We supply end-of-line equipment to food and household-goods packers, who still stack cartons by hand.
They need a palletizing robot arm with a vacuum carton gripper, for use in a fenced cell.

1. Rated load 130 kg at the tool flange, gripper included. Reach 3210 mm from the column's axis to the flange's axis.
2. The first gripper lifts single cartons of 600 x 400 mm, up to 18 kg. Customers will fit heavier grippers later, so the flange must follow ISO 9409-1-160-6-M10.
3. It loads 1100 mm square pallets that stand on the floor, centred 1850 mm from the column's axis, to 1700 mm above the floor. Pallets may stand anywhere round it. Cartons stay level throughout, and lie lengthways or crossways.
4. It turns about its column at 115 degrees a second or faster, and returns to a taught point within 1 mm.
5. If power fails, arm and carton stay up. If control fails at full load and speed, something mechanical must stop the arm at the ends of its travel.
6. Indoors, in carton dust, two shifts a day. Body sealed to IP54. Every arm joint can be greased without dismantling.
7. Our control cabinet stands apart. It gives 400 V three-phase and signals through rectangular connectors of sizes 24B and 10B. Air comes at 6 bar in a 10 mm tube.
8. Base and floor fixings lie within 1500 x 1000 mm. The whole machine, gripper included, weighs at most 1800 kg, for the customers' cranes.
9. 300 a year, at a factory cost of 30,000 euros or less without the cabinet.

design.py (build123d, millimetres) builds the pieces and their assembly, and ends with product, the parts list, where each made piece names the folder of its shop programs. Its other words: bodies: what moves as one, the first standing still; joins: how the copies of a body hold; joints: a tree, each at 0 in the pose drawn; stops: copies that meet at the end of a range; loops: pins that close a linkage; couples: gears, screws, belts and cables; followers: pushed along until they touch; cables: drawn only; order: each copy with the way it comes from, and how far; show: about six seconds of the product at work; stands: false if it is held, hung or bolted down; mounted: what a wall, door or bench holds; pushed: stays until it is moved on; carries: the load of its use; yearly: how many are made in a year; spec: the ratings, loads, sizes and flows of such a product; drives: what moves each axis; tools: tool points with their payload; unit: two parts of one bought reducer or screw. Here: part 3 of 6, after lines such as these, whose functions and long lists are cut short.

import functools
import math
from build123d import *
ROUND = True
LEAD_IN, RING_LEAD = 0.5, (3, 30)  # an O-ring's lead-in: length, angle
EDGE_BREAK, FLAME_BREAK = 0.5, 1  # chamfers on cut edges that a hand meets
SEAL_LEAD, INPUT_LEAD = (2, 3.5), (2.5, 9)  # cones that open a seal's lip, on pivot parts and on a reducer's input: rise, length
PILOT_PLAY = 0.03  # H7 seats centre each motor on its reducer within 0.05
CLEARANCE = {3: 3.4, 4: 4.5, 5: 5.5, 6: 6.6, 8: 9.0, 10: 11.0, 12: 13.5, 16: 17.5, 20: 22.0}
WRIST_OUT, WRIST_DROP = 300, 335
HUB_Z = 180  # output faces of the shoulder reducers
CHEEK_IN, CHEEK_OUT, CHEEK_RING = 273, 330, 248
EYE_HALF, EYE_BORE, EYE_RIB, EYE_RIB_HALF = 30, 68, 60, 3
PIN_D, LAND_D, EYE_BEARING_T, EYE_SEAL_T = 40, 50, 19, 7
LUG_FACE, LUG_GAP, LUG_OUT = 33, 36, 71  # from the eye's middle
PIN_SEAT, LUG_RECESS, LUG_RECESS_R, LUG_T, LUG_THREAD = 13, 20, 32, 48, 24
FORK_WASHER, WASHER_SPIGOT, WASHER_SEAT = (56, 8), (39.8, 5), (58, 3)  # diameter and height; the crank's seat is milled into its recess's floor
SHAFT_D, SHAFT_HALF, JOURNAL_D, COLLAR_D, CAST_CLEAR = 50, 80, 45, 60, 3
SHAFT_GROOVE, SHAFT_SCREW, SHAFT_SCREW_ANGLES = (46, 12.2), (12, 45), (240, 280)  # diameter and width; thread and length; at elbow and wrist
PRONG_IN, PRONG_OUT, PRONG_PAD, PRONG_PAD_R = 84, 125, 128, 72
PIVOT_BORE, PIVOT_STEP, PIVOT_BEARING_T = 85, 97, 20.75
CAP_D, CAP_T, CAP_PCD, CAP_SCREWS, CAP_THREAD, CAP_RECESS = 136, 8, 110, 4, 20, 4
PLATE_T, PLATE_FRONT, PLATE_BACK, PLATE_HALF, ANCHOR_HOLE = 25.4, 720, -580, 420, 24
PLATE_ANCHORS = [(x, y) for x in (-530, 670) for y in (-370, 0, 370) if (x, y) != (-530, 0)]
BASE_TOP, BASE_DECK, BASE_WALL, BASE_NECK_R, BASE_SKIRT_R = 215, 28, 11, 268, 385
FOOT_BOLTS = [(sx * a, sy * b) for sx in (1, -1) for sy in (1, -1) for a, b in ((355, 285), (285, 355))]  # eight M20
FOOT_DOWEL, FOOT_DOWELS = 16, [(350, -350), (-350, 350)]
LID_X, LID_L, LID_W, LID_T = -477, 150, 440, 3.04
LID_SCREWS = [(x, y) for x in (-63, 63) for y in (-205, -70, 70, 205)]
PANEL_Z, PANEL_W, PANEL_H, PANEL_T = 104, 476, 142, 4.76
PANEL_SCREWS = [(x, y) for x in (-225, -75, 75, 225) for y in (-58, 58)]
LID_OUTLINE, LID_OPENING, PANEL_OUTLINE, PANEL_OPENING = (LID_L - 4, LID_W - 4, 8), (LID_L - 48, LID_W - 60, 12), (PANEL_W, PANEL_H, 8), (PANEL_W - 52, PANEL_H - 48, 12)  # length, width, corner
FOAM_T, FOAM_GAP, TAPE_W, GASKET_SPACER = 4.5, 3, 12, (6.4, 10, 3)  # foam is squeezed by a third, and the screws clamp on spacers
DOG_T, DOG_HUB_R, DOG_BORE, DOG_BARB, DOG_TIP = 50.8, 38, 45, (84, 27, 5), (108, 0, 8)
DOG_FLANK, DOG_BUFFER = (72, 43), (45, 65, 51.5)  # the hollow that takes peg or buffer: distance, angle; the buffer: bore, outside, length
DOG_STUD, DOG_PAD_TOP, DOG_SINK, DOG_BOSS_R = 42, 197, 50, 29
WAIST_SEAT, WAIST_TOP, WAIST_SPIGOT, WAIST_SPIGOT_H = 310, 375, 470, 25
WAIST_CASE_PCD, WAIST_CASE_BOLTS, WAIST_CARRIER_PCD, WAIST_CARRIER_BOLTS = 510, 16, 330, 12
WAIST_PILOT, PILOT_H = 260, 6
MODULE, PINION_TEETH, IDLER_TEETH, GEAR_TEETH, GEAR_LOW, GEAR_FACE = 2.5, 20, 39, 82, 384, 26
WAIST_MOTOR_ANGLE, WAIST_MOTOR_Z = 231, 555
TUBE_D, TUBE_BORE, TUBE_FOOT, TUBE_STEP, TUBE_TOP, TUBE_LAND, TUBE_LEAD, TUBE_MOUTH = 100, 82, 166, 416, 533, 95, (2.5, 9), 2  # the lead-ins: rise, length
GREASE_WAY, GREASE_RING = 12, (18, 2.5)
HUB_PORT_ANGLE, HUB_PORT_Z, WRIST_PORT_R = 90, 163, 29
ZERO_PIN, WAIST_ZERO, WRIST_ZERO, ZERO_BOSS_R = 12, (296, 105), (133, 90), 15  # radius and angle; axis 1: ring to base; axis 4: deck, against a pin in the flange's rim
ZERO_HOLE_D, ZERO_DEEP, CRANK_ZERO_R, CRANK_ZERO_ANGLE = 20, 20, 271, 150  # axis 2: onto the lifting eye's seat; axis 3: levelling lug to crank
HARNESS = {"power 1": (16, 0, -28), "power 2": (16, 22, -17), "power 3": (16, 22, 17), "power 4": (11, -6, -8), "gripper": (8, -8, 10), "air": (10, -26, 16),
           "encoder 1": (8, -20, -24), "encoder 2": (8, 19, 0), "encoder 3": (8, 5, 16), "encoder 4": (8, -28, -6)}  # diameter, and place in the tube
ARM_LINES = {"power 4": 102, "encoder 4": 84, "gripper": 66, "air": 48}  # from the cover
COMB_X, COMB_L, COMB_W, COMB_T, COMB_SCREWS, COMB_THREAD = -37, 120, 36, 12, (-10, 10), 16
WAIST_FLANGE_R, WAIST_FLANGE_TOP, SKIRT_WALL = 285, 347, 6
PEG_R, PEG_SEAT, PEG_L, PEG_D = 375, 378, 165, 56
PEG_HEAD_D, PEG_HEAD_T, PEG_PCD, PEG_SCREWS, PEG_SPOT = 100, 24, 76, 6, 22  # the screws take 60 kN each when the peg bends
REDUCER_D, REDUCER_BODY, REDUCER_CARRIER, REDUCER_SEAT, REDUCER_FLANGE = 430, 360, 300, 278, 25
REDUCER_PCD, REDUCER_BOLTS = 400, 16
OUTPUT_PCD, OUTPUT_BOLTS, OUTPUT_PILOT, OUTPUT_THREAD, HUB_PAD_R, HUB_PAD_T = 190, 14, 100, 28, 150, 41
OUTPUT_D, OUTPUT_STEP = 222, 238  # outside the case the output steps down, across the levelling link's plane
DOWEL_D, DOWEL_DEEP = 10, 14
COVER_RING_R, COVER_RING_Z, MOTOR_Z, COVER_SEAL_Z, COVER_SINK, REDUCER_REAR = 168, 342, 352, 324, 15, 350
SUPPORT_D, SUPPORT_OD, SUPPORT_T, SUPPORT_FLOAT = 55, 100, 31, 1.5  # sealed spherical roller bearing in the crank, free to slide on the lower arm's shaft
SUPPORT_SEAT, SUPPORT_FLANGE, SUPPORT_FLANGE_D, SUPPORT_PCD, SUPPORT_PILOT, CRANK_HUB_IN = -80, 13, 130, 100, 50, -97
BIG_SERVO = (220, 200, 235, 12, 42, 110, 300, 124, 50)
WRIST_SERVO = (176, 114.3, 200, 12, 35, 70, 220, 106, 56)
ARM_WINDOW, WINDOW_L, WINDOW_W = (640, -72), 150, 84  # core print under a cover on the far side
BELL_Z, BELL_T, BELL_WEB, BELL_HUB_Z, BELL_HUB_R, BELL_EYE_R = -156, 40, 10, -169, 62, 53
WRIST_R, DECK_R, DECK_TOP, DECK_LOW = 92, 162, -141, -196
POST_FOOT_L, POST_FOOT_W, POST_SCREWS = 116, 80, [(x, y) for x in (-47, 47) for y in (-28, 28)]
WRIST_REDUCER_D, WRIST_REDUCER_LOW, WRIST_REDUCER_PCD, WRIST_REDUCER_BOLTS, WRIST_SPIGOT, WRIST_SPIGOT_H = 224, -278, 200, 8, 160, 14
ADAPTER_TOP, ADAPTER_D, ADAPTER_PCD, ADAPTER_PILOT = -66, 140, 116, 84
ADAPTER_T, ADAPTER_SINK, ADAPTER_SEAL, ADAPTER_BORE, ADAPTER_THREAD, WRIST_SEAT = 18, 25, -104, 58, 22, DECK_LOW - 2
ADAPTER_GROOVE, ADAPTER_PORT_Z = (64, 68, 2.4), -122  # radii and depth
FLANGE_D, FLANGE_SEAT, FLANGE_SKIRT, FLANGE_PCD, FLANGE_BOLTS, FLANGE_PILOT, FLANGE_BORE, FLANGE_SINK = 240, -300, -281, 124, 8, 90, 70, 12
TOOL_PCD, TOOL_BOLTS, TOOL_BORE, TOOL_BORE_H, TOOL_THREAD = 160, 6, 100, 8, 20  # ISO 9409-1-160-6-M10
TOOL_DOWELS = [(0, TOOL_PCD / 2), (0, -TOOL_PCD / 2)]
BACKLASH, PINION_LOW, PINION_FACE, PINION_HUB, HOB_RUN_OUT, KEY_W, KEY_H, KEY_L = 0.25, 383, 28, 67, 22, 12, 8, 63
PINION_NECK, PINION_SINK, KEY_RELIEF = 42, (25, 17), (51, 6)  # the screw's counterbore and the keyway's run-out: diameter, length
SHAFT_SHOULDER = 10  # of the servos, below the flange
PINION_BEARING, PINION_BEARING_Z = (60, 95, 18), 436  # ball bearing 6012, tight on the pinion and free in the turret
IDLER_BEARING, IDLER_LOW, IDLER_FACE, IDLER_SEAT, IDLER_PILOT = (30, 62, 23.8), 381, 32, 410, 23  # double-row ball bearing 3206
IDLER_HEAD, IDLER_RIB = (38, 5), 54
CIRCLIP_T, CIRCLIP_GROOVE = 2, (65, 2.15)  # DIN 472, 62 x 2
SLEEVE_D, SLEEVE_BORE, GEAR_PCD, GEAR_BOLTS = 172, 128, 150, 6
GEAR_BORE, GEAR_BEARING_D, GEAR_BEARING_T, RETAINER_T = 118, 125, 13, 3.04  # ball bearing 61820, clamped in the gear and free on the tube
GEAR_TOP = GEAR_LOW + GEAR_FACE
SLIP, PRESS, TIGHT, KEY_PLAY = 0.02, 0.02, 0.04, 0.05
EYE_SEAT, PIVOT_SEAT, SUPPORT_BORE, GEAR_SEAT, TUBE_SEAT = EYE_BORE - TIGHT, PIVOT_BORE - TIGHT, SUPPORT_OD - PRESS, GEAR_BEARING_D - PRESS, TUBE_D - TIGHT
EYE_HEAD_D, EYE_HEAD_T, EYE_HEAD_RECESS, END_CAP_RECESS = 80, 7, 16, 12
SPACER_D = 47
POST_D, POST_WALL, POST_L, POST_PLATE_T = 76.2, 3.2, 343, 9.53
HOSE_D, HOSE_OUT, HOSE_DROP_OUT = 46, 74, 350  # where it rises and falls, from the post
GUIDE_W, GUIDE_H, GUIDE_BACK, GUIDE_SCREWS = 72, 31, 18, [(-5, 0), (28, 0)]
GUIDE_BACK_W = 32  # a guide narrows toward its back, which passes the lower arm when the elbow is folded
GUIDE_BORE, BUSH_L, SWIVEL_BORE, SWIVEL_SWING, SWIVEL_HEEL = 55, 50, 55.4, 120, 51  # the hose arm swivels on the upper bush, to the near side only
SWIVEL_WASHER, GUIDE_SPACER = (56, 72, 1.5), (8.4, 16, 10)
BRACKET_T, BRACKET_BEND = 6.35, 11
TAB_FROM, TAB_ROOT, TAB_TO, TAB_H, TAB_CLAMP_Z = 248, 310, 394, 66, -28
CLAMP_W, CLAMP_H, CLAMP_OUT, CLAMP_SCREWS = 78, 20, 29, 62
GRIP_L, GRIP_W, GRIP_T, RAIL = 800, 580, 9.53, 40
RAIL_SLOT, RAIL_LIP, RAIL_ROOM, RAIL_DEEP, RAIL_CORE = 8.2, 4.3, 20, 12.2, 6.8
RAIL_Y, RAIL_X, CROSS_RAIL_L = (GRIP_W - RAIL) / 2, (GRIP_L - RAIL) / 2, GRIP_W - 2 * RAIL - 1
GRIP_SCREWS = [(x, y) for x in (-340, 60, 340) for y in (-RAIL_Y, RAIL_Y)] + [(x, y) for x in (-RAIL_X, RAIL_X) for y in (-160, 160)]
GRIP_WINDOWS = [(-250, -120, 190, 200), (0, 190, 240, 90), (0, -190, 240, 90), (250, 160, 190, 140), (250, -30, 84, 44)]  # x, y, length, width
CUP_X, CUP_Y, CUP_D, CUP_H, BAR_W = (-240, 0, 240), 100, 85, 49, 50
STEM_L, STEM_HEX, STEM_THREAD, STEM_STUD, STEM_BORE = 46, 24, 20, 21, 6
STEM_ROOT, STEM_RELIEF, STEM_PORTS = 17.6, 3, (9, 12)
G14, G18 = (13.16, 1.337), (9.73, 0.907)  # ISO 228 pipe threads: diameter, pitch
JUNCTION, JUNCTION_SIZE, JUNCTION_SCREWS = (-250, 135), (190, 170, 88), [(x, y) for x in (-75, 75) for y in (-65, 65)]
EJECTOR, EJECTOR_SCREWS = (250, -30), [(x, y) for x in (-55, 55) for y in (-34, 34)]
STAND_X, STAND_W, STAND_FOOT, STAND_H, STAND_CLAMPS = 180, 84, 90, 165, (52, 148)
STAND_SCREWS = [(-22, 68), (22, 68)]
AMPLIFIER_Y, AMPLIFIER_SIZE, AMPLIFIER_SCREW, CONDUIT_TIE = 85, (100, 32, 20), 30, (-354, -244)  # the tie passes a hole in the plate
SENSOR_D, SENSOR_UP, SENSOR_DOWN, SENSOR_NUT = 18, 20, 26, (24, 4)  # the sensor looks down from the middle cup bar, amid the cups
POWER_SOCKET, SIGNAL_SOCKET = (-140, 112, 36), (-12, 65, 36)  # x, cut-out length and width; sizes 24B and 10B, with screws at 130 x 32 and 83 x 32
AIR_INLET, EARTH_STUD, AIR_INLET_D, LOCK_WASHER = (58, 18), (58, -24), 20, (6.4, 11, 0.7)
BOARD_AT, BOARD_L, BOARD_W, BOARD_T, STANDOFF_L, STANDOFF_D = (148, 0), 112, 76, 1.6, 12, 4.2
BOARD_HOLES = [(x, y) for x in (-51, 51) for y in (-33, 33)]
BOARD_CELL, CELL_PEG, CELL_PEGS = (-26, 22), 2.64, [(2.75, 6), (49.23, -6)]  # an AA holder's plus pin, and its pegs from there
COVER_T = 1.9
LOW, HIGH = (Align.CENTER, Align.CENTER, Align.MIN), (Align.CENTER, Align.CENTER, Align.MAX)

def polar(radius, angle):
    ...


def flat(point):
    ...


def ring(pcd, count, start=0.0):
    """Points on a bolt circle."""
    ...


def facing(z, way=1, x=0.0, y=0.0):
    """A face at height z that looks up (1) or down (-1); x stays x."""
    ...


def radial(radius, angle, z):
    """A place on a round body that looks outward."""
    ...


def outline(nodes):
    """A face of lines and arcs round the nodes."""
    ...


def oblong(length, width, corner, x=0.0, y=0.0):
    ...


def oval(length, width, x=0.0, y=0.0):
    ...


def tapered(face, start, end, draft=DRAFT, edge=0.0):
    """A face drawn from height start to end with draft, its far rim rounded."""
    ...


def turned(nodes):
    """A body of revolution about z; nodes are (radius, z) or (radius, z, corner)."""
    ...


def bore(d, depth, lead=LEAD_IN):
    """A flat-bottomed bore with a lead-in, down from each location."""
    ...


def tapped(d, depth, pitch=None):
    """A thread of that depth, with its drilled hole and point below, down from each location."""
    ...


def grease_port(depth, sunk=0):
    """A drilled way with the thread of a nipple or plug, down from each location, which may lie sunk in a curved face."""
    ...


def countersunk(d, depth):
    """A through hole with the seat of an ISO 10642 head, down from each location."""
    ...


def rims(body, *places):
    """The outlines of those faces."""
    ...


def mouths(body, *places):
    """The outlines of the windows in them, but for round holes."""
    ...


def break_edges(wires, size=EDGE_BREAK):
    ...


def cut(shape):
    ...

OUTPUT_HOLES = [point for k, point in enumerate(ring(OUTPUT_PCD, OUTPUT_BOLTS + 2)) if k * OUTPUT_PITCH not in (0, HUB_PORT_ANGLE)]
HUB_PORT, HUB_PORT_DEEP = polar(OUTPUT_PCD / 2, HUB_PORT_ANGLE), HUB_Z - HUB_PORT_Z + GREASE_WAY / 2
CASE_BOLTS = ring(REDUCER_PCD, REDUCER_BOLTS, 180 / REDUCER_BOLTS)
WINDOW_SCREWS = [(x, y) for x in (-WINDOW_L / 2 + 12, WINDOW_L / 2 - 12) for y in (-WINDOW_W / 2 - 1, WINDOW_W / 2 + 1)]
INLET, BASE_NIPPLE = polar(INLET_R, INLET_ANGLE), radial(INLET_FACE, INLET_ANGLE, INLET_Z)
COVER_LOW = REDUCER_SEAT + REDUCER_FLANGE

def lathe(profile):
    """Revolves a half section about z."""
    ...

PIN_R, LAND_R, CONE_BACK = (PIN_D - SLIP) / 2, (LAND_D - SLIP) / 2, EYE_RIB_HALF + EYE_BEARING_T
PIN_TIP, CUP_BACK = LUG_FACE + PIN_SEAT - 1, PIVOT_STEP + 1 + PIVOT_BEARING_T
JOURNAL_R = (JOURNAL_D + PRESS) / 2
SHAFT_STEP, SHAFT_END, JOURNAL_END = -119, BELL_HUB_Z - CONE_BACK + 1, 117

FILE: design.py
FORK_PIN_THREAD, SHAFT_THREAD = 34, 32
LAND_LEAD = [(LAND_R, -CONE_BACK - SEAL_LEAD[1]), (LAND_R - SEAL_LEAD[0], -CONE_BACK)]


def make_fork_pin():
    with BuildPart() as pin:
        lathe([(0, -LUG_OUT), (LAND_R - 1, -LUG_OUT), (LAND_R, 1 - LUG_OUT), *LAND_LEAD, (PIN_R, -CONE_BACK), (PIN_R, PIN_TIP - 1), (PIN_R - 1, PIN_TIP), (0, PIN_TIP)])
        with Locations(facing(PIN_TIP)):
            tapped(16, FORK_PIN_THREAD)
    return pin.part


def make_fork_washer():
    """z = 0 on its seat; the spigot centres it in the lug's bore, and ends short of the pin."""
    rim, top, spigot, low, hole = FORK_WASHER[0] / 2, FORK_WASHER[1], WASHER_SPIGOT[0] / 2, -WASHER_SPIGOT[1], CLEARANCE[16] / 2
    with BuildPart() as cap:
        lathe([(hole, low), (spigot - LEAD_IN, low), (spigot, low + LEAD_IN), (spigot, 0), (rim, 0), (rim, top - 1), (rim - 1, top), (hole, top)])
    return cap.part


def headed(tip):
    """The head and seal land that close an eye, with the screw's hole."""
    head = -LUG_FACE - EYE_HEAD_T
    return [(10, head), (EYE_HEAD_D / 2 - 2, head), (EYE_HEAD_D / 2, head + 2), (EYE_HEAD_D / 2, -LUG_FACE), (LAND_R, -LUG_FACE), *LAND_LEAD, *tip,
            (CLEARANCE[12] / 2, tip[-1][1] if tip else -CONE_BACK), (CLEARANCE[12] / 2, head + (EYE_HEAD_RECESS if tip else END_CAP_RECESS)), (10, head + (EYE_HEAD_RECESS if tip else END_CAP_RECESS))]


def make_eye_pin():
    with BuildPart() as pin:
        lathe(headed([(PIN_R, -CONE_BACK), (PIN_R, PIN_TIP - 1), (PIN_R - 1, PIN_TIP)]))
    return pin.part


def make_shaft_end_cap():
    with BuildPart() as cap:
        lathe(headed([]))
    return cap.part


def sleeve(outer, inner, length):
    with BuildPart() as bush:
        Cylinder(outer / 2, length, align=LOW)
        Cylinder(inner / 2, length, align=LOW, mode=Mode.SUBTRACT)
        chamfer(bush.edges().filter_by(GeomType.CIRCLE), LEAD_IN)
    return bush.part


def seal_land(outer, inner, length, leads):
    """A sleeve that a lip runs on; leads are rise and length of its lower and its upper edge."""
    r, hole, ((rise, long), (top_rise, top_long)) = outer / 2, inner / 2, leads
    with BuildPart() as land:
        lathe([(hole + LEAD_IN, 0), (r - rise, 0), (r, long), (r, length - top_long), (r - top_rise, length), (hole + LEAD_IN, length), (hole, length - LEAD_IN), (hole, LEAD_IN)])
    return land.part


ONE_LEAD, TWO_LEADS = (SEAL_LEAD, (LEAD_IN, LEAD_IN)), (SEAL_LEAD, SEAL_LEAD)
SEAL_SLEEVE = (2 * LAND_R, PIN_D + 0.1, LUG_FACE - CONE_BACK)
LONG_SLEEVE = (2 * LAND_R, PIN_D + 0.1, SHAFT_STEP - BELL_HUB_Z - CONE_BACK)
CONE_SPACER = (SPACER_D, PIN_D + 0.1, 2 * EYE_RIB_HALF)  # ground to suit each eye, it sets the pair's preload
SHAFT_COLLAR = (COLLAR_D - SLIP, JOURNAL_D + 0.15, PIVOT_STEP + 1 - SHAFT_HALF)
TAIL_BUSH = (LAND_D + TIGHT, PIN_D + PILOT_PLAY, LUG_OUT - LUG_RECESS - CONE_BACK)  # the fork screw draws it into its lug, up to the link's cone


def make_seal_sleeve():
    return seal_land(*SEAL_SLEEVE, ONE_LEAD)


def make_long_sleeve():
    return seal_land(*LONG_SLEEVE, TWO_LEADS)


def make_tail_bush():
    return seal_land(*TAIL_BUSH, ONE_LEAD)


def make_cone_spacer():
    return sleeve(*CONE_SPACER)


def make_shaft_collar():
    return seal_land(*SHAFT_COLLAR, ONE_LEAD)


def pivot_shaft(far_end):
    """A jack screw in its near end draws it in, until its groove lies under the set screw, and out again."""
    seat, root, half = (SHAFT_D + PRESS) / 2, SHAFT_GROOVE[0] / 2, SHAFT_GROOVE[1] / 2
    near = [(root, half), (seat, half), (seat, SHAFT_HALF - 2), (seat - LEAD_IN, SHAFT_HALF), (JOURNAL_R, SHAFT_HALF)]
    lathe([*far_end, *((r, -z) for r, z in near[::-1]), *near, (JOURNAL_R, JOURNAL_END - 1), (JOURNAL_R - 1, JOURNAL_END), (0, JOURNAL_END)])
    with Locations(facing(JOURNAL_END)):
        tapped(16, SHAFT_THREAD)


def make_elbow_shaft():
    with BuildPart() as shaft:
        pivot_shaft([(0, SHAFT_END), (PIN_R - 1, SHAFT_END), (PIN_R, SHAFT_END + 1), (PIN_R, SHAFT_STEP), (JOURNAL_R - 0.5, SHAFT_STEP), (JOURNAL_R, SHAFT_STEP + 0.5)])
        with Locations(facing(SHAFT_END, -1)):
            tapped(12, SHAFT_THREAD)
    return shaft.part


def make_wrist_shaft():
    with BuildPart() as shaft:
        pivot_shaft([(0, -JOURNAL_END), (JOURNAL_R - 1, -JOURNAL_END), (JOURNAL_R, 1 - JOURNAL_END)])
    return shaft.part


CAP_SPIGOT, CAP_BORE = PRONG_PAD - CUP_BACK, 73  # faced to suit each pivot, the spigot sets the pair's preload


def pivot_cap(crown):
    """z = 0 on the prong; the spigot presses the cup home."""
    spigot = (PIVOT_BORE - 0.1) / 2
    lathe([(CAP_BORE / 2, -CAP_SPIGOT), (spigot - LEAD_IN, -CAP_SPIGOT), (spigot, LEAD_IN - CAP_SPIGOT), (spigot, 0), (CAP_D / 2, 0), (CAP_D / 2, CAP_T - 2), (CAP_D / 2 - 2, CAP_T), *crown, (CAP_BORE / 2, -CAP_RECESS)])
    with Locations(facing(CAP_T)), Locations(*ring(CAP_PCD, CAP_SCREWS, 45)):
        countersunk(8, CAP_T)


ELBOW_CAP_TOP, CAP_SEAL_Z = CAP_T + 13, CAP_T - 3


def make_elbow_cap():
    with BuildPart() as cap:
        pivot_cap([(44, CAP_T), (40, CAP_T + 8), (23, CAP_T + 8), (20, ELBOW_CAP_TOP), (0, ELBOW_CAP_TOP), (0, -CAP_RECESS)])
        with Locations(facing(ELBOW_CAP_TOP)):
            tapped(10, ELBOW_CAP_TOP + CAP_RECESS, 1)
    return cap.part


def make_wrist_cap():
    with BuildPart() as cap:
        pivot_cap([(0, CAP_T), (0, -CAP_RECESS)])
        with Locations(facing(CAP_T)):
            tapped(10, CAP_T + CAP_RECESS, 1)
    return cap.part


def make_seal_cap():
    """Its seal goes in from the inside, against a shoulder."""
    with BuildPart() as cap:
        pivot_cap([(LAND_D / 2 + 4, CAP_T), (LAND_D / 2 + 4, CAP_SEAL_Z), (EYE_BORE / 2, CAP_SEAL_Z), (EYE_BORE / 2, 1 - CAP_RECESS), (EYE_BORE / 2 + LEAD_IN, -CAP_RECESS)])
    return cap.part


SUPPORT_SHOULDER = SUPPORT_SEAT - CRANK_HUB_IN + 1 - SUPPORT_FLOAT


def make_support_shaft():
    """z = 0 on the lower arm's hub."""
    pilot, journal, end = (SUPPORT_PILOT - SLIP) / 2, (SUPPORT_D - SLIP) / 2, SUPPORT_SHOULDER + SUPPORT_FLOAT + SUPPORT_T
    with BuildPart() as shaft:
        lathe([(0, -PILOT_H), (pilot - LEAD_IN, -PILOT_H), (pilot, LEAD_IN - PILOT_H), (pilot, 0), (SUPPORT_FLANGE_D / 2, 0), (SUPPORT_FLANGE_D / 2, SUPPORT_FLANGE - 1), (SUPPORT_FLANGE_D / 2 - 1, SUPPORT_FLANGE),
               (33, SUPPORT_FLANGE), (33, SUPPORT_SHOULDER), (journal, SUPPORT_SHOULDER), (journal, end - 1), (journal - 1, end), (0, end)])
        with Locations(facing(SUPPORT_FLANGE)), Locations(*ring(SUPPORT_PCD, 6)):
            countersunk(10, SUPPORT_FLANGE)
    return shaft.part


TUBE_STEPS = [((TUBE_D + PRESS) / 2, TUBE_FOOT, BASE_TOP), (TUBE_D / 2 - 0.5, BASE_TOP + 2, GEAR_LOW - 2), ((TUBE_D - TIGHT) / 2, GEAR_LOW, TUBE_STEP), (TUBE_LAND / 2, TUBE_STEP + TUBE_LEAD[1], TUBE_TOP - TUBE_LEAD[1])]


def make_cable_tube():
    """Pressed into the base; the centre gear's bearing slides onto its middle, over the smaller land of the turret's seal."""
    inner, foot = TUBE_BORE / 2, TUBE_STEPS[0][0]
    with BuildPart() as tube:
        lathe([(inner + TUBE_MOUTH, TUBE_FOOT), (foot - LEAD_IN, TUBE_FOOT), (foot, TUBE_FOOT + LEAD_IN), *[(r, z) for r, *ends in TUBE_STEPS for z in ends][1:], (TUBE_LAND / 2 - TUBE_LEAD[0], TUBE_TOP),
               (inner + TUBE_MOUTH, TUBE_TOP), (inner, TUBE_TOP - TUBE_MOUTH), (inner, TUBE_FOOT + TUBE_MOUTH)])
    return tube.part


PEG_FIT, PEG_TIP_D, PEG_TAPER, PEG_ROOT = PEG_HEAD_D - 0.1, 48, -34, (3, 6)


def make_stop_peg():
    """z = 0 at the mouth of the socket that its head is drawn into."""
    r, head = PEG_D / 2, PEG_FIT / 2
    with BuildPart() as peg:
        lathe([(0, -PEG_L), (PEG_TIP_D / 2 - 3, -PEG_L), (PEG_TIP_D / 2, 3 - PEG_L), (r, PEG_TAPER), (r, -PEG_ROOT[1]), (r + PEG_ROOT[0], 0), (head, 0), (head, PEG_HEAD_T - 1), (head - 1, PEG_HEAD_T), (0, PEG_HEAD_T)])
        with Locations(facing(PEG_HEAD_T)), Locations(*ring(PEG_PCD, PEG_SCREWS)):
            bore(12, PEG_HEAD_T, 0)
    return peg.part


DOG_JOURNAL, DOG_HEAD = (DOG_BORE - 0.2, DOG_BUFFER[2]), (62, 6)  # diameter and length


def make_stop_pin():
    """z = 0 on the base; it carries the dog, or a buffer."""
    stud, journal, head, neck = (DOG_STUD + PRESS + TIGHT) / 2, DOG_JOURNAL[0] / 2, DOG_HEAD[0] / 2, DOG_JOURNAL[1]
    with BuildPart() as pin:
        lathe([(0, -DOG_SINK), (stud - 1, -DOG_SINK), (stud, 1 - DOG_SINK), (stud, 0), (journal, 0), (journal, neck), (head, neck), (head, neck + DOG_HEAD[1] - 1), (head - 1, neck + DOG_HEAD[1]), (0, neck + DOG_HEAD[1])])
    return pin.part


def spur(teeth):
    """An involute wheel of 20 degrees with a tooth on +x."""
    pitch, angle = MODULE * teeth / 2, math.radians(20)
    base, root, tip = pitch * math.cos(angle), pitch - 1.25 * MODULE, pitch + MODULE
    involute = lambda r: math.tan(math.acos(base / r)) - math.acos(base / r)
    half = lambda r: math.degrees((math.pi * MODULE - BACKLASH) / 4 / pitch + involute(pitch) - involute(max(r, base)))
    radii, edges = [root, pitch - 0.6 * MODULE, pitch + 0.2 * MODULE, tip], []
    for k in range(teeth):
        at, after = 360 * k / teeth, 360 * (k + 1) / teeth
        edges += [Edge.make_spline([polar(r, at - half(r)) for r in radii]), Edge.make_three_point_arc(polar(tip, at - half(tip)), polar(tip, at), polar(tip, at + half(tip))),
                  Edge.make_spline([polar(r, at + half(r)) for r in radii[::-1]]), Edge.make_three_point_arc(polar(root, at + half(root)), polar(root, (at + after) / 2), polar(root, after - half(root)))]
    return Face(Wire(edges))


PINION_TOP, PINION_FLOOR, PINION_TEETH_TOP = WAIST_MOTOR_Z - SHAFT_SHOULDER, WAIST_MOTOR_Z - BIG_SERVO[5] - 1, PINION_LOW + PINION_FACE
PINION_SEAT, PINION_SHOULDER = (PINION_BEARING[0] + PRESS) / 2, PINION_BEARING_Z + PINION_BEARING[2]
PINION_SIDE = [(PINION_NECK / 2, PINION_TEETH_TOP), (PINION_NECK / 2, PINION_TEETH_TOP + HOB_RUN_OUT), (PINION_SEAT - 1, PINION_TEETH_TOP + HOB_RUN_OUT), (PINION_SEAT, PINION_TEETH_TOP + HOB_RUN_OUT + 1),
               (PINION_SEAT, PINION_SHOULDER), (PINION_HUB / 2, PINION_SHOULDER), (PINION_HUB / 2, PINION_TOP)]
KEYWAY_TO = BIG_SERVO[4] / 2 + 3.3  # DIN 6885


def make_pinion():
    with BuildPart() as pinion:
        extrude(Pos(0, 0, PINION_LOW) * spur(PINION_TEETH), PINION_FACE, dir=(0, 0, 1))
        lathe([(0, PINION_TEETH_TOP), *PINION_SIDE, (0, PINION_TOP)])
        with Locations(facing(PINION_TOP)):
            bore(BIG_SERVO[4], PINION_TOP - PINION_FLOOR)
        with Locations((0, 0, PINION_FLOOR)):
            Cylinder(KEY_RELIEF[0] / 2, KEY_RELIEF[1], align=LOW, mode=Mode.SUBTRACT)
            Box(KEYWAY_TO, KEY_W + KEY_PLAY, PINION_TOP - PINION_FLOOR, align=(Align.MIN, Align.CENTER, Align.MIN), mode=Mode.SUBTRACT)
        with Locations(facing(PINION_LOW, -1)):
            bore(*PINION_SINK, 0)
            bore(CLEARANCE[16], PINION_FLOOR - PINION_LOW, 0)
    return pinion.part


IDLER_BORE, IDLER_BEARING_Z = IDLER_BEARING[1] - PRESS, IDLER_SEAT - IDLER_BEARING[2]


def make_idler():
    with BuildPart() as idler:
        extrude(Pos(0, 0, IDLER_LOW) * spur(IDLER_TEETH), IDLER_FACE, dir=(0, 0, 1))
        with Locations(facing(IDLER_LOW, -1)):
            bore(IDLER_BORE, IDLER_SEAT - IDLER_LOW)
            bore(IDLER_RIB, IDLER_FACE, 0)
        with Locations(facing(IDLER_BEARING_Z)):
            bore(*CIRCLIP_GROOVE, 0)
    return idler.part


def make_idler_shaft():
    """z = 0 under its head; it clamps the bearing's inner ring against the turret's post."""
    r, head, tip, hole = (IDLER_BEARING[0] - SLIP) / 2, IDLER_HEAD[0] / 2, IDLER_BEARING[2] + IDLER_PILOT - 1, CLEARANCE[10] / 2
    with BuildPart() as shaft:
        lathe([(hole, -IDLER_HEAD[1]), (head, -IDLER_HEAD[1]), (head, 0), (r, 0), (r, tip - 1), (r - 1, tip), (hole, tip)])
        with Locations(facing(-IDLER_HEAD[1], -1)):
            countersunk(10, tip)
    return shaft.part


GEAR_PILOT, GEAR_FOOT = (SLEEVE_BORE - PILOT_PLAY) / 2, GEAR_LOW - 5


def make_centre_gear():
    with BuildPart() as gear:
        extrude(Pos(0, 0, GEAR_LOW) * spur(GEAR_TEETH), GEAR_FACE, dir=(0, 0, 1))
        lathe([(0, GEAR_FOOT), (GEAR_PILOT - LEAD_IN, GEAR_FOOT), (GEAR_PILOT, GEAR_FOOT + LEAD_IN), (GEAR_PILOT, GEAR_LOW), (0, GEAR_LOW)])
        with Locations(facing(GEAR_TOP)):
            bore(GEAR_SEAT, GEAR_BEARING_T)
            bore(GEAR_BORE, GEAR_TOP - GEAR_FOOT, 0)
            with Locations(*ring(GEAR_PCD, GEAR_BOLTS)):
                bore(CLEARANCE[8], GEAR_FACE, 0)
    return gear.part


ADAPTER_PORTS = [radial(ADAPTER_D / 2, angle, ADAPTER_PORT_Z) for angle in (90, 270)]  # grease nipple and vent; the outlet is in the reducer's carrier


def make_motor_adapter():
    side_, pilot = WRIST_SERVO[0], ADAPTER_PILOT / 2
    with BuildPart() as adapter:
        extrude(Pos(0, 0, ADAPTER_TOP) * oblong(side_, side_, 14), ADAPTER_T, dir=(0, 0, -1))
        lathe([(0, DECK_TOP - 5), (pilot - LEAD_IN, DECK_TOP - 5), (pilot, DECK_TOP - 4.5), (pilot, DECK_TOP), (ADAPTER_D / 2, DECK_TOP), (ADAPTER_D / 2, ADAPTER_TOP - ADAPTER_T), (0, ADAPTER_TOP - ADAPTER_T)])
        with Locations(facing(ADAPTER_TOP)):
            bore(WRIST_SERVO[1] + PILOT_PLAY, PILOT_H)
            bore(EYE_BORE, ADAPTER_TOP - ADAPTER_SEAL, 0)
            bore(ADAPTER_BORE, 90, 0)
            with Locations(*ring(WRIST_SERVO[2], 4, 45)):
                bore(12, ADAPTER_T, 0)
        with Locations(facing(DECK_TOP, -1)), Locations(*ring(ADAPTER_PCD, 4, 45)):
            tapped(8, ADAPTER_THREAD)
        inner, outer, deep = ADAPTER_GROOVE
        cut(turned([(inner, DECK_TOP), (outer, DECK_TOP), (outer, DECK_TOP + deep), (inner, DECK_TOP + deep)]))
        with Locations(*ADAPTER_PORTS):
            grease_port(ADAPTER_D / 2 - 20)
    return adapter.part


FLANGE_ZERO = radial(FLANGE_D / 2, WRIST_ZERO[1], (FLANGE_SEAT - WRIST_DROP) / 2)


def make_tool_flange():
    face = -WRIST_DROP
    with BuildPart() as flange:
        lathe([(0, face), (FLANGE_D / 2 - 1, face), (FLANGE_D / 2, face + 1), (FLANGE_D / 2, FLANGE_SKIRT - EDGE_BREAK), (FLANGE_D / 2 - EDGE_BREAK, FLANGE_SKIRT),
               (FLANGE_D / 2 - 8 + EDGE_BREAK, FLANGE_SKIRT), (FLANGE_D / 2 - 8, FLANGE_SKIRT - EDGE_BREAK), (FLANGE_D / 2 - 8, FLANGE_SEAT), (0, FLANGE_SEAT)])
        with Locations(facing(FLANGE_SEAT)):
            bore(FLANGE_PILOT + 0.1, PILOT_H)
            bore(FLANGE_BORE, 40, 0)
            with Locations((FLANGE_PCD / 2, 0)):
                bore(DOWEL_D, DOWEL_DEEP, 0)
        with Locations(facing(face, -1)):
            bore(TOOL_BORE, TOOL_BORE_H)
            with Locations(*ring(FLANGE_PCD, FLANGE_BOLTS, 180 / FLANGE_BOLTS)):
                bore(17.5, FLANGE_SINK, 0)
                bore(CLEARANCE[10], 40, 0)
            with Locations(*ring(TOOL_PCD, TOOL_BOLTS)):
                tapped(10, TOOL_THREAD)
            with Locations(*TOOL_DOWELS):
                bore(DOWEL_D, DOWEL_DEEP, 0)
        with Locations(FLANGE_ZERO):
            bore(ZERO_PIN, ZERO_DEEP, 0)
    return flange.part


def make_cup_stem():
    with BuildPart() as stem:
        with BuildSketch():
            RegularPolygon(STEM_HEX / 2, 6, major_radius=False)
        extrude(amount=-STEM_L)
        lathe([(0, 0), (STEM_ROOT / 2, 0), (STEM_ROOT / 2, STEM_RELIEF), (STEM_THREAD / 2, STEM_RELIEF), (STEM_THREAD / 2, STEM_STUD - 1), (STEM_THREAD / 2 - 1, STEM_STUD), (0, STEM_STUD)])
        with Locations(facing(STEM_STUD)):
            tapped(G18[0], STEM_PORTS[0], G18[1])
            bore(STEM_BORE, STEM_L + STEM_STUD, 0)
        with Locations(facing(-STEM_L, -1)):
            tapped(G14[0], STEM_PORTS[1], G14[1])
    return stem.part


# ---------------------------------------------------------------- plate, sheet and sections

def plate(face, thickness, *holes):
    """A flat blank on z = 0; holes are (diameter, points) or a face."""
    with BuildPart() as blank:
        with BuildSketch():
            add(face)
            for hole in holes:
                if isinstance(hole, Face):
                    add(hole, mode=Mode.SUBTRACT)
                else:
                    with Locations(*hole[1]):
                        Circle(hole[0] / 2, mode=Mode.SUBTRACT)
        extrude(amount=thickness)
    return blank.part


def deburred(blank, size=EDGE_BREAK):
    """A flat blank that is too long to tumble, with its outline broken on both faces."""
    with BuildPart() as piece:
        add(blank)
        break_edges([face.outer_wire() for face in piece.faces().filter_by(Plane.XY)], size)
    return piece.part


def floor_blank():
    return plate(oblong(PLATE_FRONT - PLATE_BACK, 2 * PLATE_HALF, 25, (PLATE_FRONT + PLATE_BACK) / 2), PLATE_T, (ANCHOR_HOLE, PLATE_ANCHORS), (20, FOOT_BOLTS), (FOOT_DOWEL, FOOT_DOWELS))


def make_floor_plate():
    with BuildPart() as floor:
        add(deburred(floor_blank(), FLAME_BREAK))
        with Locations(facing(PLATE_T)), Locations(*PLATE_ANCHORS):
            bore(ANCHOR_HOLE, PLATE_T)
    return floor.part


def lid_blank():
    return plate(oblong(*LID_OUTLINE), LID_T, (CLEARANCE[6], LID_SCREWS))


def make_box_lid():
    return deburred(lid_blank())


def make_lid_gasket():
    return plate(oblong(*LID_OUTLINE), FOAM_T, (GASKET_SPACER[1], LID_SCREWS), oblong(*LID_OPENING))


def make_bearing_retainer():
    return plate(Face(Wire.make_circle(SLEEVE_D / 2)), RETAINER_T, (GEAR_BORE + 1, [(0, 0)]), (CLEARANCE[8], ring(GEAR_PCD, GEAR_BOLTS)))


def make_stop_dog():
    flank = [(*flat(polar(*DOG_FLANK)), -DOG_BUFFER[1] / 2 - 0.1), DOG_BARB]
    nodes = [(0, 0, DOG_HUB_R), *((x, -y, r) for x, y, r in flank), DOG_TIP, *flank[::-1]]
    return plate(outline([(*node, ROUND) for node in nodes]), DOG_T, (DOG_BORE, [(0, 0)]))


def socket_screws(socket):
    return [(socket[0] + sx * (socket[1] / 2 + 9), sy * 16) for sx in (-1, 1) for sy in (-1, 1)]


SOCKET_SCREWS = socket_screws(POWER_SOCKET) + socket_screws(SIGNAL_SOCKET)
BOARD_POSTS = [(BOARD_AT[0] + x, BOARD_AT[1] + y) for x, y in BOARD_HOLES]


def panel_blank():
    return plate(oblong(*PANEL_OUTLINE), PANEL_T, (CLEARANCE[6], [*PANEL_SCREWS, EARTH_STUD]), (4, SOCKET_SCREWS), (AIR_INLET_D + 0.5, [AIR_INLET]), (STANDOFF_D, BOARD_POSTS),
                 *(oblong(length, width, 2, x) for x, length, width in (POWER_SOCKET, SIGNAL_SOCKET)))


def make_connector_panel():
    return deburred(panel_blank())


def make_panel_gasket():
    return plate(oblong(*PANEL_OUTLINE), FOAM_T, (GASKET_SPACER[1], PANEL_SCREWS), oblong(*PANEL_OPENING))


def make_window_cover():
    return plate(oblong(WINDOW_L + 20, WINDOW_W + 22, 16), COVER_T, (CLEARANCE[6], WINDOW_SCREWS + [(COMB_X, y) for y in COMB_SCREWS]))


COMB_THREADS = [Pos(0, y, COMB_T / 2) * Rot(0, -90, 0) for y in COMB_SCREWS]


def comb_outline():
    """x rises from the cover; each line snaps through a narrower mouth into its hole."""
    with BuildSketch() as comb:
        add(outline([(0, -COMB_W / 2, 0), (COMB_L, -COMB_W / 2, 5), (COMB_L, COMB_W / 2, 5), (0, COMB_W / 2, 0)]))
        for name, x in ARM_LINES.items():
            with Locations((x, 0)):
                Circle(HARNESS[name][0] / 2, mode=Mode.SUBTRACT)
                Rectangle(HARNESS[name][0] - 1.5, COMB_W, align=(Align.CENTER, Align.MIN), mode=Mode.SUBTRACT)
    return comb.face()


def make_harness_comb():
    with BuildPart() as comb:
        extrude(comb_outline(), COMB_T, dir=(0, 0, 1))
        with Locations(*COMB_THREADS):
            tapped(6, COMB_THREAD)
    return comb.part


def make_battery_board():
    return plate(oblong(BOARD_L, BOARD_W, 0), BOARD_T, (3.2, BOARD_HOLES), (CELL_PEG, shifted(BOARD_CELL, CELL_PEGS)))


def make_post_foot():
    return plate(oblong(POST_FOOT_L, POST_FOOT_W + 6, 8), POST_PLATE_T, (CLEARANCE[8], POST_SCREWS), (20, [(0, 0)]))


def make_post_head():
    return plate(oblong(84, 84, 16), POST_PLATE_T, (8, GUIDE_SCREWS))


def make_post_tube():
    with BuildPart() as tube:
        Cylinder(POST_D / 2, POST_L, align=LOW)
        Cylinder(POST_D / 2 - POST_WALL, POST_L, align=LOW, mode=Mode.SUBTRACT)
    return tube.part


def guide_outline():
    return outline([(-GUIDE_BACK, GUIDE_BACK_W / 2, 10), (-GUIDE_BACK, -GUIDE_BACK_W / 2, 10), (HOSE_OUT, 0, GUIDE_W / 2, ROUND)])


def make_hose_guide():
    with BuildPart() as guide:
        extrude(guide_outline(), GUIDE_H, dir=(0, 0, 1))
        with Locations(facing(GUIDE_H)):
            with Locations((HOSE_OUT, 0)):
                bore(GUIDE_BORE, GUIDE_H)
            with Locations(*GUIDE_SCREWS):
                bore(CLEARANCE[8], GUIDE_H, 0)
        with Locations(facing(0, -1, HOSE_OUT)):
            bore(GUIDE_BORE, GUIDE_H / 2)
    return guide.part


def bend(at, length):
    """A quarter bend along x from the edge at (x, y) of a sheet on z = 0, turning from +y toward +z."""
    edge = Plane.XZ * oblong(length, BRACKET_T, 0, length / 2, -BRACKET_BEND - BRACKET_T / 2)
    return Pos(*at, BRACKET_T + BRACKET_BEND) * Solid.revolve(edge, 90, Axis.X)


ARM_EDGE_Y = CLAMP_OUT - BRACKET_BEND


def hose_arm_plate():
    """Its heel meets the front spacer when it points straight ahead, which keeps it out of the rod's plane; its flank does at the other end of the swing."""
    eye, spacer = GUIDE_W / 2, GUIDE_SPACER[1] / 2 + 0.1
    flank = 180 - SWIVEL_SWING + math.degrees(math.acos((eye + spacer) / (HOSE_OUT - GUIDE_SCREWS[1][0])))
    corner = Vector(HOSE_OUT, 0) + polar(eye, -flank) + polar(45, 90 - flank)
    with BuildSketch() as top:
        add(outline([(HOSE_OUT, 0, eye, ROUND), (*flat(corner), 30), (HOSE_OUT + 90, -ARM_EDGE_Y, 30), (TAB_ROOT, -ARM_EDGE_Y, 6), (TAB_ROOT, ARM_EDGE_Y, 0), (HOSE_OUT + 90, ARM_EDGE_Y, 30), (HOSE_OUT + 30, eye, 30)]))
        add(outline([(HOSE_OUT - SWIVEL_HEEL, spacer, 2), (HOSE_OUT, spacer, 0), (HOSE_OUT, eye, 0), (HOSE_OUT - 32, eye, 30)]))
    return plate(top.face(), BRACKET_T, (SWIVEL_BORE, [(HOSE_OUT, 0)]))


def hose_tab():
    """Hangs from the arm's bend; y is its height."""
    return outline([(TAB_FROM, -TAB_H, 6), (TAB_TO, -TAB_H, 6), (TAB_TO, -BRACKET_BEND - 7, 6), (TAB_ROOT, -BRACKET_BEND - 7, 4), (TAB_ROOT, -BRACKET_BEND, 0), (TAB_FROM, -BRACKET_BEND, 0)])


TAB_SCREWS = [(HOSE_DROP_OUT + way * CLAMP_SCREWS / 2, TAB_CLAMP_Z) for way in (-1, 1)]


TAB_PLANE = Plane.XZ.offset(-CLAMP_OUT - BRACKET_T)
# Where the edges of arm and tab run square into the bend: middle and length
ARM_FOLD, TAB_FOLD = (((TAB_FROM + TAB_ROOT) / 2 - 0.5, ARM_EDGE_Y), TAB_ROOT - TAB_FROM + 1), (((TAB_FROM + TAB_ROOT) / 2, -BRACKET_BEND), TAB_ROOT - TAB_FROM)


def make_hose_arm():
    with BuildPart() as arm:
        add(deburred(hose_arm_plate()))
        for plane, edge in ((Plane.XY, ARM_EDGE_Y), (TAB_PLANE, -BRACKET_BEND)):
            add(plane * plate(oblong(TAB_ROOT - TAB_FROM, 2, 0, (TAB_FROM + TAB_ROOT) / 2, edge - 1), BRACKET_T))
        add(bend((TAB_FROM, ARM_EDGE_Y), TAB_ROOT - TAB_FROM).mirror(Plane.XY.offset(BRACKET_T / 2)))
        add(TAB_PLANE * deburred(plate(hose_tab(), BRACKET_T, (6, TAB_SCREWS))))
    return arm.part


UPRIGHT_SCREWS = [(way * CLAMP_SCREWS / 2, z) for z in STAND_CLAMPS for way in (-1, 1)]


def make_hose_stand():
    """Its foot lies toward -y on the gripper plate; the upright's outer face is y = 0."""
    rise, half = BRACKET_T + BRACKET_BEND, STAND_W / 2
    foot = outline([(-half, -STAND_FOOT, 8), (half, -STAND_FOOT, 8), (half, -rise, 0), (-half, -rise, 0)])
    upright = outline([(-half, rise, 0), (half, rise, 0), (half, STAND_H, 8), (-half, STAND_H, 8)])
    with BuildPart() as stand:
        add(plate(foot, BRACKET_T, (CLEARANCE[8], [(x, -y) for x, y in STAND_SCREWS])))
        add(bend((-half, -rise), STAND_W))
        add(Plane.XZ * plate(upright, BRACKET_T, (6, UPRIGHT_SCREWS)))
    return stand.part


def shifted(at, points):
    return [(at[0] + x, at[1] + y) for x, y in points]


STAND_AT = (STAND_X, -GRIP_W / 2)

STAND_THREADS, UNIT_SCREWS = shifted(STAND_AT, STAND_SCREWS), shifted(JUNCTION, JUNCTION_SCREWS) + shifted(EJECTOR, EJECTOR_SCREWS)


def gripper_blank():
    return plate(oblong(GRIP_L, GRIP_W, 6), GRIP_T, (CLEARANCE[8], GRIP_SCREWS), (CLEARANCE[10], ring(TOOL_PCD, TOOL_BOLTS)), (DOWEL_D, TOOL_DOWELS), (8, STAND_THREADS),
                 (CLEARANCE[6], [*UNIT_SCREWS, CONDUIT_TIE]), (FLANGE_BORE, [(0, 0)]), *(oblong(length, width, 14, x, y) for x, y, length, width in GRIP_WINDOWS))


def make_gripper_plate():
    sides = facing(0), facing(GRIP_T)
    with BuildPart() as deck:
        add(gripper_blank())
        break_edges(rims(deck, *sides) + mouths(deck, *sides))
    return deck.part


def cup_bar_blank():
    return plate(oblong(BAR_W, GRIP_W, 6), GRIP_T, (CLEARANCE[8], [(0, -RAIL_Y), (0, RAIL_Y)]), (STEM_THREAD + 0.5, [(0, -CUP_Y), (0, CUP_Y)]), (SENSOR_D + 0.5, [(0, 0)]))


def make_cup_bar():
    return deburred(cup_bar_blank())


def rail_section():
    """The corners of a 40 x 40 slot 8 profile, anticlockwise."""
    h, lip, floor = RAIL / 2, RAIL / 2 - RAIL_LIP, RAIL / 2 - RAIL_DEEP
    slot = [(h, -RAIL_SLOT / 2), (lip, -RAIL_SLOT / 2), (lip, -RAIL_ROOM / 2), (lip - 3, -RAIL_ROOM / 2), (floor, -5)]
    quarter = [(h, 2 - h), *slot, *[(x, -y) for x, y in slot[::-1]], (h, h - 2)]
    return [flat(Vector(p).rotate(Axis.Z, angle)) for angle in range(0, 360, 90) for p in quarter]


def rail(length):
    with BuildPart() as bar:
        with BuildSketch(Plane.YZ):
            Polygon(*rail_section(), align=None)
            Circle(RAIL_CORE / 2, mode=Mode.SUBTRACT)
        extrude(amount=length / 2, both=True)
    return bar.part


def make_long_rail():
    return rail(GRIP_L)


def make_cross_rail():
    return rail(CROSS_RAIL_L)


# ---------------------------------------------------------------- bought units

def servo_layout(size):
    """Along a servo from its flange: stator from and to, brake from and to, and the stator's radius."""
    return 42, 0.62 * size[6], 0.7 * size[6], size[6] - 26, 0.42 * size[0]


def servo_housing(size):
    """Flange on z = 0, shaft toward -z, sockets toward -y."""
    flange, spigot, pcd, bolt, shaft, _, long, cap, cap_h = size
    stator_start, _, brake_start, brake_end, room = servo_layout(size)
    with BuildPart() as case:
        extrude(oblong(flange, flange, 14), 18, dir=(0, 0, 1))
        with BuildSketch(Plane.XY.offset(18)):
            add(oblong(flange - 2, flange - 2, 14))
            with Locations(*ring(pcd + 46, 4, 45)):
                RectangleRounded(68, 68, 16, mode=Mode.SUBTRACT)
        extrude(amount=long - 18)
        end = case.faces().sort_by(Axis.Z)[-1]
        seam = Face(end.outer_wire().offset_2d(1), [end.outer_wire().offset_2d(-1)])
        chamfer(end.edges(), 3)
        cut([Solid.extrude(Pos(0, 0, z - long) * seam, (0, 0, 1.5)) for z in (stator_start - 8, brake_start, brake_end)])  # between end shields, stator and brake
        add(turned([(0, -4), (spigot / 2 - 0.5, -4), (spigot / 2, -3.5), (spigot / 2, 0), (0, 0)]))
        add(turned([(0, long), (cap / 2, long), (cap / 2 - 3, long + cap_h, 7), (0, long + cap_h)]))
        rib = Pos(0, 2, 0) * Solid.extrude(Plane.XZ * outline([(cap / 2 - 4, long - 1, 0), (0.46 * flange, long - 1, 0), (0.46 * flange, long + 4, 0), (cap / 2 - 4, long + 24, 0)]), (0, -4, 0))
        add([Rot(0, 0, 7.5 + 15 * k) * rib for k in range(24) if k % 6 not in (2, 3) and k not in (17, 18)])
        add([Pos(x, y, long) * cap_screw(6, 4) for x, y in ring(cap + 26, 4, 45)])  # the end shield's screws
        for power, (at, d) in enumerate(servo_sockets(size)):
            add(at * tapered(oblong(d + 18, d + 18, 5), -16 - 8 * (not power), 0, 0))
            add(at * Solid.make_cylinder(d / 2, 20, Plane.XY.offset(-6)))
            cut(at * Solid.make_box(3, 4, 12, Plane((-1.5, d / 2 - 3, 2))))  # keyway of the socket
        cut(turned([(0, -5), (shaft / 2 + 6.6, -5), (shaft / 2 + 6.6, 26), (room, 26), (room, brake_end), (15.1, brake_end), (15.1, long), (cap / 2 - 9, long), (cap / 2 - 9, long + cap_h - 6), (0, long + cap_h - 6)]))
        with Locations(facing(18)), Locations(*ring(pcd, 4, 45)):
            bore(CLEARANCE[bolt], 18, 0)
    return case.part


def servo_sockets(size):
    """Encoder, then power and brake: the face that the plug stops on, z outward, and the socket's diameter."""
    return [(Pos(0, -size[7] / 2 - 14, size[6] + size[8] / 2) * Rot(90, 0, 0), 24), (Pos(0, -size[0] / 2 - 12, 0.6 * size[6]) * Rot(90, 0, 0), 40)]


def servo_stator(size):
    start, end, _, _, room = servo_layout(size)
    with BuildPart() as stator:
        add(turned([(0.6 * room, start), (0.68 * room, start), (0.68 * room, start - 12, 5), (0.9 * room, start - 12, 5), (0.9 * room, start), (room, start), (room, end), (0.9 * room, end), (0.9 * room, end + 12, 5), (0.68 * room, end + 12, 5), (0.68 * room, end), (0.6 * room, end)]))
    return stator.part


def shaft_thread(size):
    return 16 if size is BIG_SERVO else 12


def servo_rotor(size):
    start, end, _, _, room = servo_layout(size)
    shaft, out = size[4] / 2, size[5]
    with BuildPart() as rotor:
        lathe([(0, -out), (shaft - 1, -out), (shaft, 1 - out), (shaft, -SHAFT_SHOULDER), (shaft + 6.5, -SHAFT_SHOULDER), (shaft + 6.5, start), (0.6 * room - 1, start), (0.6 * room - 1, end), (20, end), (20, size[6] - 27), (15, size[6] - 27), (15, size[6] + 26), (0, size[6] + 26)])
        cut(key_place(size) * key(size, 0))
        with Locations(facing(-out, -1)):
            tapped(shaft_thread(size), 36)
    return rotor.part


def servo_brake(size):
    _, _, start, end, room = servo_layout(size)
    with BuildPart() as brake:
        lathe([(20.5, start + 8), (0.8 * room, start + 8), (0.8 * room, start), (room - 6, start), (room - 6, start + 18), (room, start + 18), (room, end), (20.5, end)])
    return brake.part


def servo_encoder(size):
    with BuildPart() as encoder:
        lathe([(15.2, size[6]), (size[7] / 2 - 9, size[6]), (size[7] / 2 - 9, size[6] + 8), (size[7] / 2 - 16, size[6] + 8), (size[7] / 2 - 16, size[6] + 36), (0, size[6] + 36), (0, size[6] + 28), (15.2, size[6] + 28)])
    return encoder.part


def key_size(size):
    return (KEY_W, KEY_L) if size is BIG_SERVO else (10, 45)


def key_place(size):
    return Pos(size[4] / 2 - 5, 0, -size[5] + 6 + key_size(size)[1] / 2) * Rot(0, 90, 0)


def key(size, tight=PRESS):
    width, length = key_size(size)
    return plate(oval(length, width + tight), KEY_H)


SHOULDER_SUN, WRIST_SUN = 200, -240


def input_gear(size, outer, flange, stem_end):
    """A reducer's input shaft: a keyed sleeve that a screw draws onto the motor's shaft, and the sun gear at its end."""
    shaft, stem, hole = size[4] / 2, 14, CLEARANCE[shaft_thread(size)] / 2
    sleeve_low, sleeve_top = flange - size[5] - 5, flange - 12
    with BuildPart() as gear:
        lathe([(hole, stem_end), (stem + 4, stem_end), (stem + 4, stem_end + 20), (stem, stem_end + 20), (stem, sleeve_low), (outer / 2 - INPUT_LEAD[0], sleeve_low), (outer / 2, sleeve_low + INPUT_LEAD[1]),
               (outer / 2, sleeve_top - 2), (outer / 2 - 1, sleeve_top), (shaft + 0.5, sleeve_top), (shaft, sleeve_top - 0.5), (shaft, sleeve_low + 5), (hole, sleeve_low + 5)])
        with Locations((0, 0, sleeve_low + 5)):
            Box(shaft + 3.3, key_size(size)[0] + KEY_PLAY, sleeve_top - sleeve_low, align=(Align.MIN, Align.CENTER, Align.MIN), mode=Mode.SUBTRACT)
    return gear.part


def main_bearing(radius, wide, high):
    """An angular-contact ring between a reducer's case and carrier; radius is the gap between them."""
    inner, outer = radius - wide / 2 + 0.05, radius + wide / 2
    with BuildPart() as bearing:
        lathe([(inner, 0), (radius - 4, 0), (radius - 4, 3), (radius + 4, 3), (radius + 4, 0), (outer, 0), (outer, high), (radius + 4, high), (radius + 4, high - 3), (radius - 4, high - 3), (radius - 4, high), (inner, high)])
    return bearing.part


def race(bearing, levels):
    radius, wide, high = bearing
    cut([turned([(radius - wide / 2, z), (radius + wide / 2, z), (radius + wide / 2, z + high), (radius - wide / 2, z + high)]) for z in levels])


SHOULDER_MAIN, SHOULDER_MAIN_AT = (151, 24, 16), (248, 283)
WAIST_MAIN, WAIST_MAIN_AT = (201, 32, 26), (230, 338)
WRIST_MAIN, WRIST_MAIN_AT = (73, 20, 14), (-272, -222)
CARRIER_SEAT, WAIST_BOLT_SEAT, WRIST_BOLT_SEAT = 265, 272, -266
COVER_RING, WAIST_RING, WRIST_RING = (364, 4), (463.6, 4), (155.4, 3)  # O-rings: bore, cord
OUTPUT_RING, CARRIER_RING, MOTOR_RING, ADAPTER_RING = (212, 3), (277, 4), (195, 2.5), (129, 3)


def face_groove(size, z):
    """For an O-ring in a face that looks down, squeezed by a fifth."""
    outer, wide, deep = size[0] / 2 + size[1], 1.35 * size[1], 0.8 * size[1]
    cut(turned([(outer - wide, z), (outer, z), (outer, z + deep), (outer - wide, z + deep)]))


def make_shoulder_reducer_case():
    body, inner = REDUCER_BODY / 2, REDUCER_CARRIER / 2 + 2
    with BuildPart() as case:
        lathe([(inner, CHEEK_RING - 4), (body - 1, CHEEK_RING - 4), (body, CHEEK_RING - 3), (body, REDUCER_SEAT), (REDUCER_D / 2, REDUCER_SEAT), (REDUCER_D / 2, COVER_LOW), (187.4, COVER_LOW), (187.4, COVER_LOW - 3.2), (182, COVER_LOW - 3.2), (182, COVER_LOW),
               (REDUCER_REAR / 2, COVER_LOW), (REDUCER_REAR / 2, COVER_LOW + 4), (inner, COVER_LOW + 4)])
        race(SHOULDER_MAIN, SHOULDER_MAIN_AT)
        with Locations(facing(COVER_LOW)), Locations(*CASE_BOLTS):
            bore(CLEARANCE[12], REDUCER_FLANGE, 0)
        with Locations(facing(REDUCER_SEAT, -1, REDUCER_PCD / 2)):
            bore(DOWEL_D, 12, 0)
    return case.part


def make_shoulder_reducer_carrier():
    pilot = OUTPUT_PILOT / 2 - 0.03
    with BuildPart() as carrier:
        lathe([(0, HUB_Z - PILOT_H), (pilot - 1, HUB_Z - PILOT_H), (pilot, HUB_Z - PILOT_H + 1), (pilot, HUB_Z), (OUTPUT_D / 2, HUB_Z), (OUTPUT_D / 2, OUTPUT_STEP), (REDUCER_CARRIER / 2, OUTPUT_STEP),
               (REDUCER_CARRIER / 2, COVER_LOW), (31, COVER_LOW), (31, 234), (19, 234), (19, SHOULDER_SUN - 18), (0, SHOULDER_SUN - 18)])
        race(SHOULDER_MAIN, SHOULDER_MAIN_AT)
        face_groove(OUTPUT_RING, HUB_Z)
        with Locations(facing(COVER_LOW, 1, *flat(HUB_PORT))):
            bore(GREASE_WAY, COVER_LOW - HUB_Z, 0)  # the way through the gearing
        with Locations(facing(COVER_LOW)), Locations(*OUTPUT_HOLES):
            bore(26, COVER_LOW - CARRIER_SEAT, 0)
            bore(CLEARANCE[16], COVER_LOW - HUB_Z, 0)
        with Locations(facing(HUB_Z, -1, OUTPUT_PCD / 2)):
            bore(DOWEL_D, 12, 0)
    return carrier.part


def make_waist_reducer_case():
    spigot = WAIST_SPIGOT / 2
    with BuildPart() as case:
        lathe([(202, BASE_TOP + 6), (BASE_NECK_R, BASE_TOP + 6), (BASE_NECK_R, 262), (WAIST_FLANGE_R, 266), (WAIST_FLANGE_R, WAIST_SEAT), (spigot, WAIST_SEAT), (spigot, 319.3), (231.8, 319.3), (231.8, 324.7), (spigot, 324.7),
               (spigot, WAIST_SEAT + WAIST_SPIGOT_H - 1), (spigot - 10, WAIST_SEAT + WAIST_SPIGOT_H), (spigot - 10, WAIST_TOP), (202, WAIST_TOP)])
        race(WAIST_MAIN, WAIST_MAIN_AT)
        with Locations(facing(BASE_TOP, -1)), Locations(*ring(WAIST_CASE_PCD, WAIST_CASE_BOLTS, 180 / WAIST_CASE_BOLTS)):
            bore(20, WAIST_BOLT_SEAT - BASE_TOP, 0)
            bore(CLEARANCE[12], WAIST_SEAT - BASE_TOP, 0)
        with Locations(facing(WAIST_SEAT, 1, WAIST_CASE_PCD / 2)):
            bore(DOWEL_D, 12, 0)
    return case.part


def make_waist_reducer_carrier():
    with BuildPart() as carrier:
        lathe([(52, BASE_TOP - PILOT_H), (WAIST_PILOT / 2 - 1, BASE_TOP - PILOT_H), (WAIST_PILOT / 2, BASE_TOP - PILOT_H + 1), (WAIST_PILOT / 2, BASE_TOP), (200, BASE_TOP), (200, WAIST_TOP), (SLEEVE_D / 2 + 0.1, WAIST_TOP),
               (SLEEVE_D / 2 + 0.1, 300), (96, 300), (96, 268), (52, 268)])
        race(WAIST_MAIN, WAIST_MAIN_AT)
        face_groove(CARRIER_RING, BASE_TOP)
        with Locations(facing(WAIST_TOP, 1, *flat(INLET))):
            bore(GREASE_WAY, WAIST_TOP - BASE_TOP, 0)  # the way through the gearing
            face_groove(GREASE_RING, BASE_TOP - WAIST_TOP)
        with Locations(facing(BASE_TOP, -1)):
            with Locations(*ring(WAIST_CARRIER_PCD, WAIST_CARRIER_BOLTS, 15)):
                tapped(16, 30)
            with Locations((WAIST_CARRIER_PCD / 2, 0)):
                bore(DOWEL_D, 12, 0)
    return carrier.part


def make_waist_reducer_sleeve():
    with BuildPart() as sleeve_:
        lathe([(SLEEVE_BORE / 2, 268.2), (95, 268.2), (95, 299.8), (SLEEVE_D / 2, 299.8), (SLEEVE_D / 2, GEAR_LOW), (SLEEVE_BORE / 2, GEAR_LOW)])
        with Locations(facing(GEAR_LOW)), Locations(*ring(GEAR_PCD, GEAR_BOLTS)):
            tapped(8, 20)
    return sleeve_.part


def make_wrist_reducer_case():
    spigot, top = WRIST_SPIGOT / 2, WRIST_SEAT + WRIST_SPIGOT_H
    with BuildPart() as case:
        lathe([(74, WRIST_REDUCER_LOW), (WRIST_REDUCER_D / 2 - 2, WRIST_REDUCER_LOW), (WRIST_REDUCER_D / 2, WRIST_REDUCER_LOW + 2), (WRIST_REDUCER_D / 2, WRIST_SEAT), (spigot, WRIST_SEAT), (spigot, top - 9), (77.7, top - 9), (77.7, top - 5),
               (spigot, top - 5), (spigot, top - 1), (spigot - 1, top), (74, top)])
        race(WRIST_MAIN, WRIST_MAIN_AT)
        with Locations(facing(WRIST_REDUCER_LOW, -1)), Locations(*ring(WRIST_REDUCER_PCD, WRIST_REDUCER_BOLTS, 180 / WRIST_REDUCER_BOLTS)):
            bore(17.5, WRIST_BOLT_SEAT - WRIST_REDUCER_LOW, 0)
            bore(CLEARANCE[10], WRIST_SEAT - WRIST_REDUCER_LOW, 0)
        with Locations(*(radial(WRIST_REDUCER_D / 2, angle, WRIST_SEAT - 13) for angle in (233, 248))):
            bore(8, 4, 0)  # sockets of two plugs
    return case.part


WRIST_DRAIN = facing(FLANGE_SEAT - 5, -1, WRIST_PORT_R)
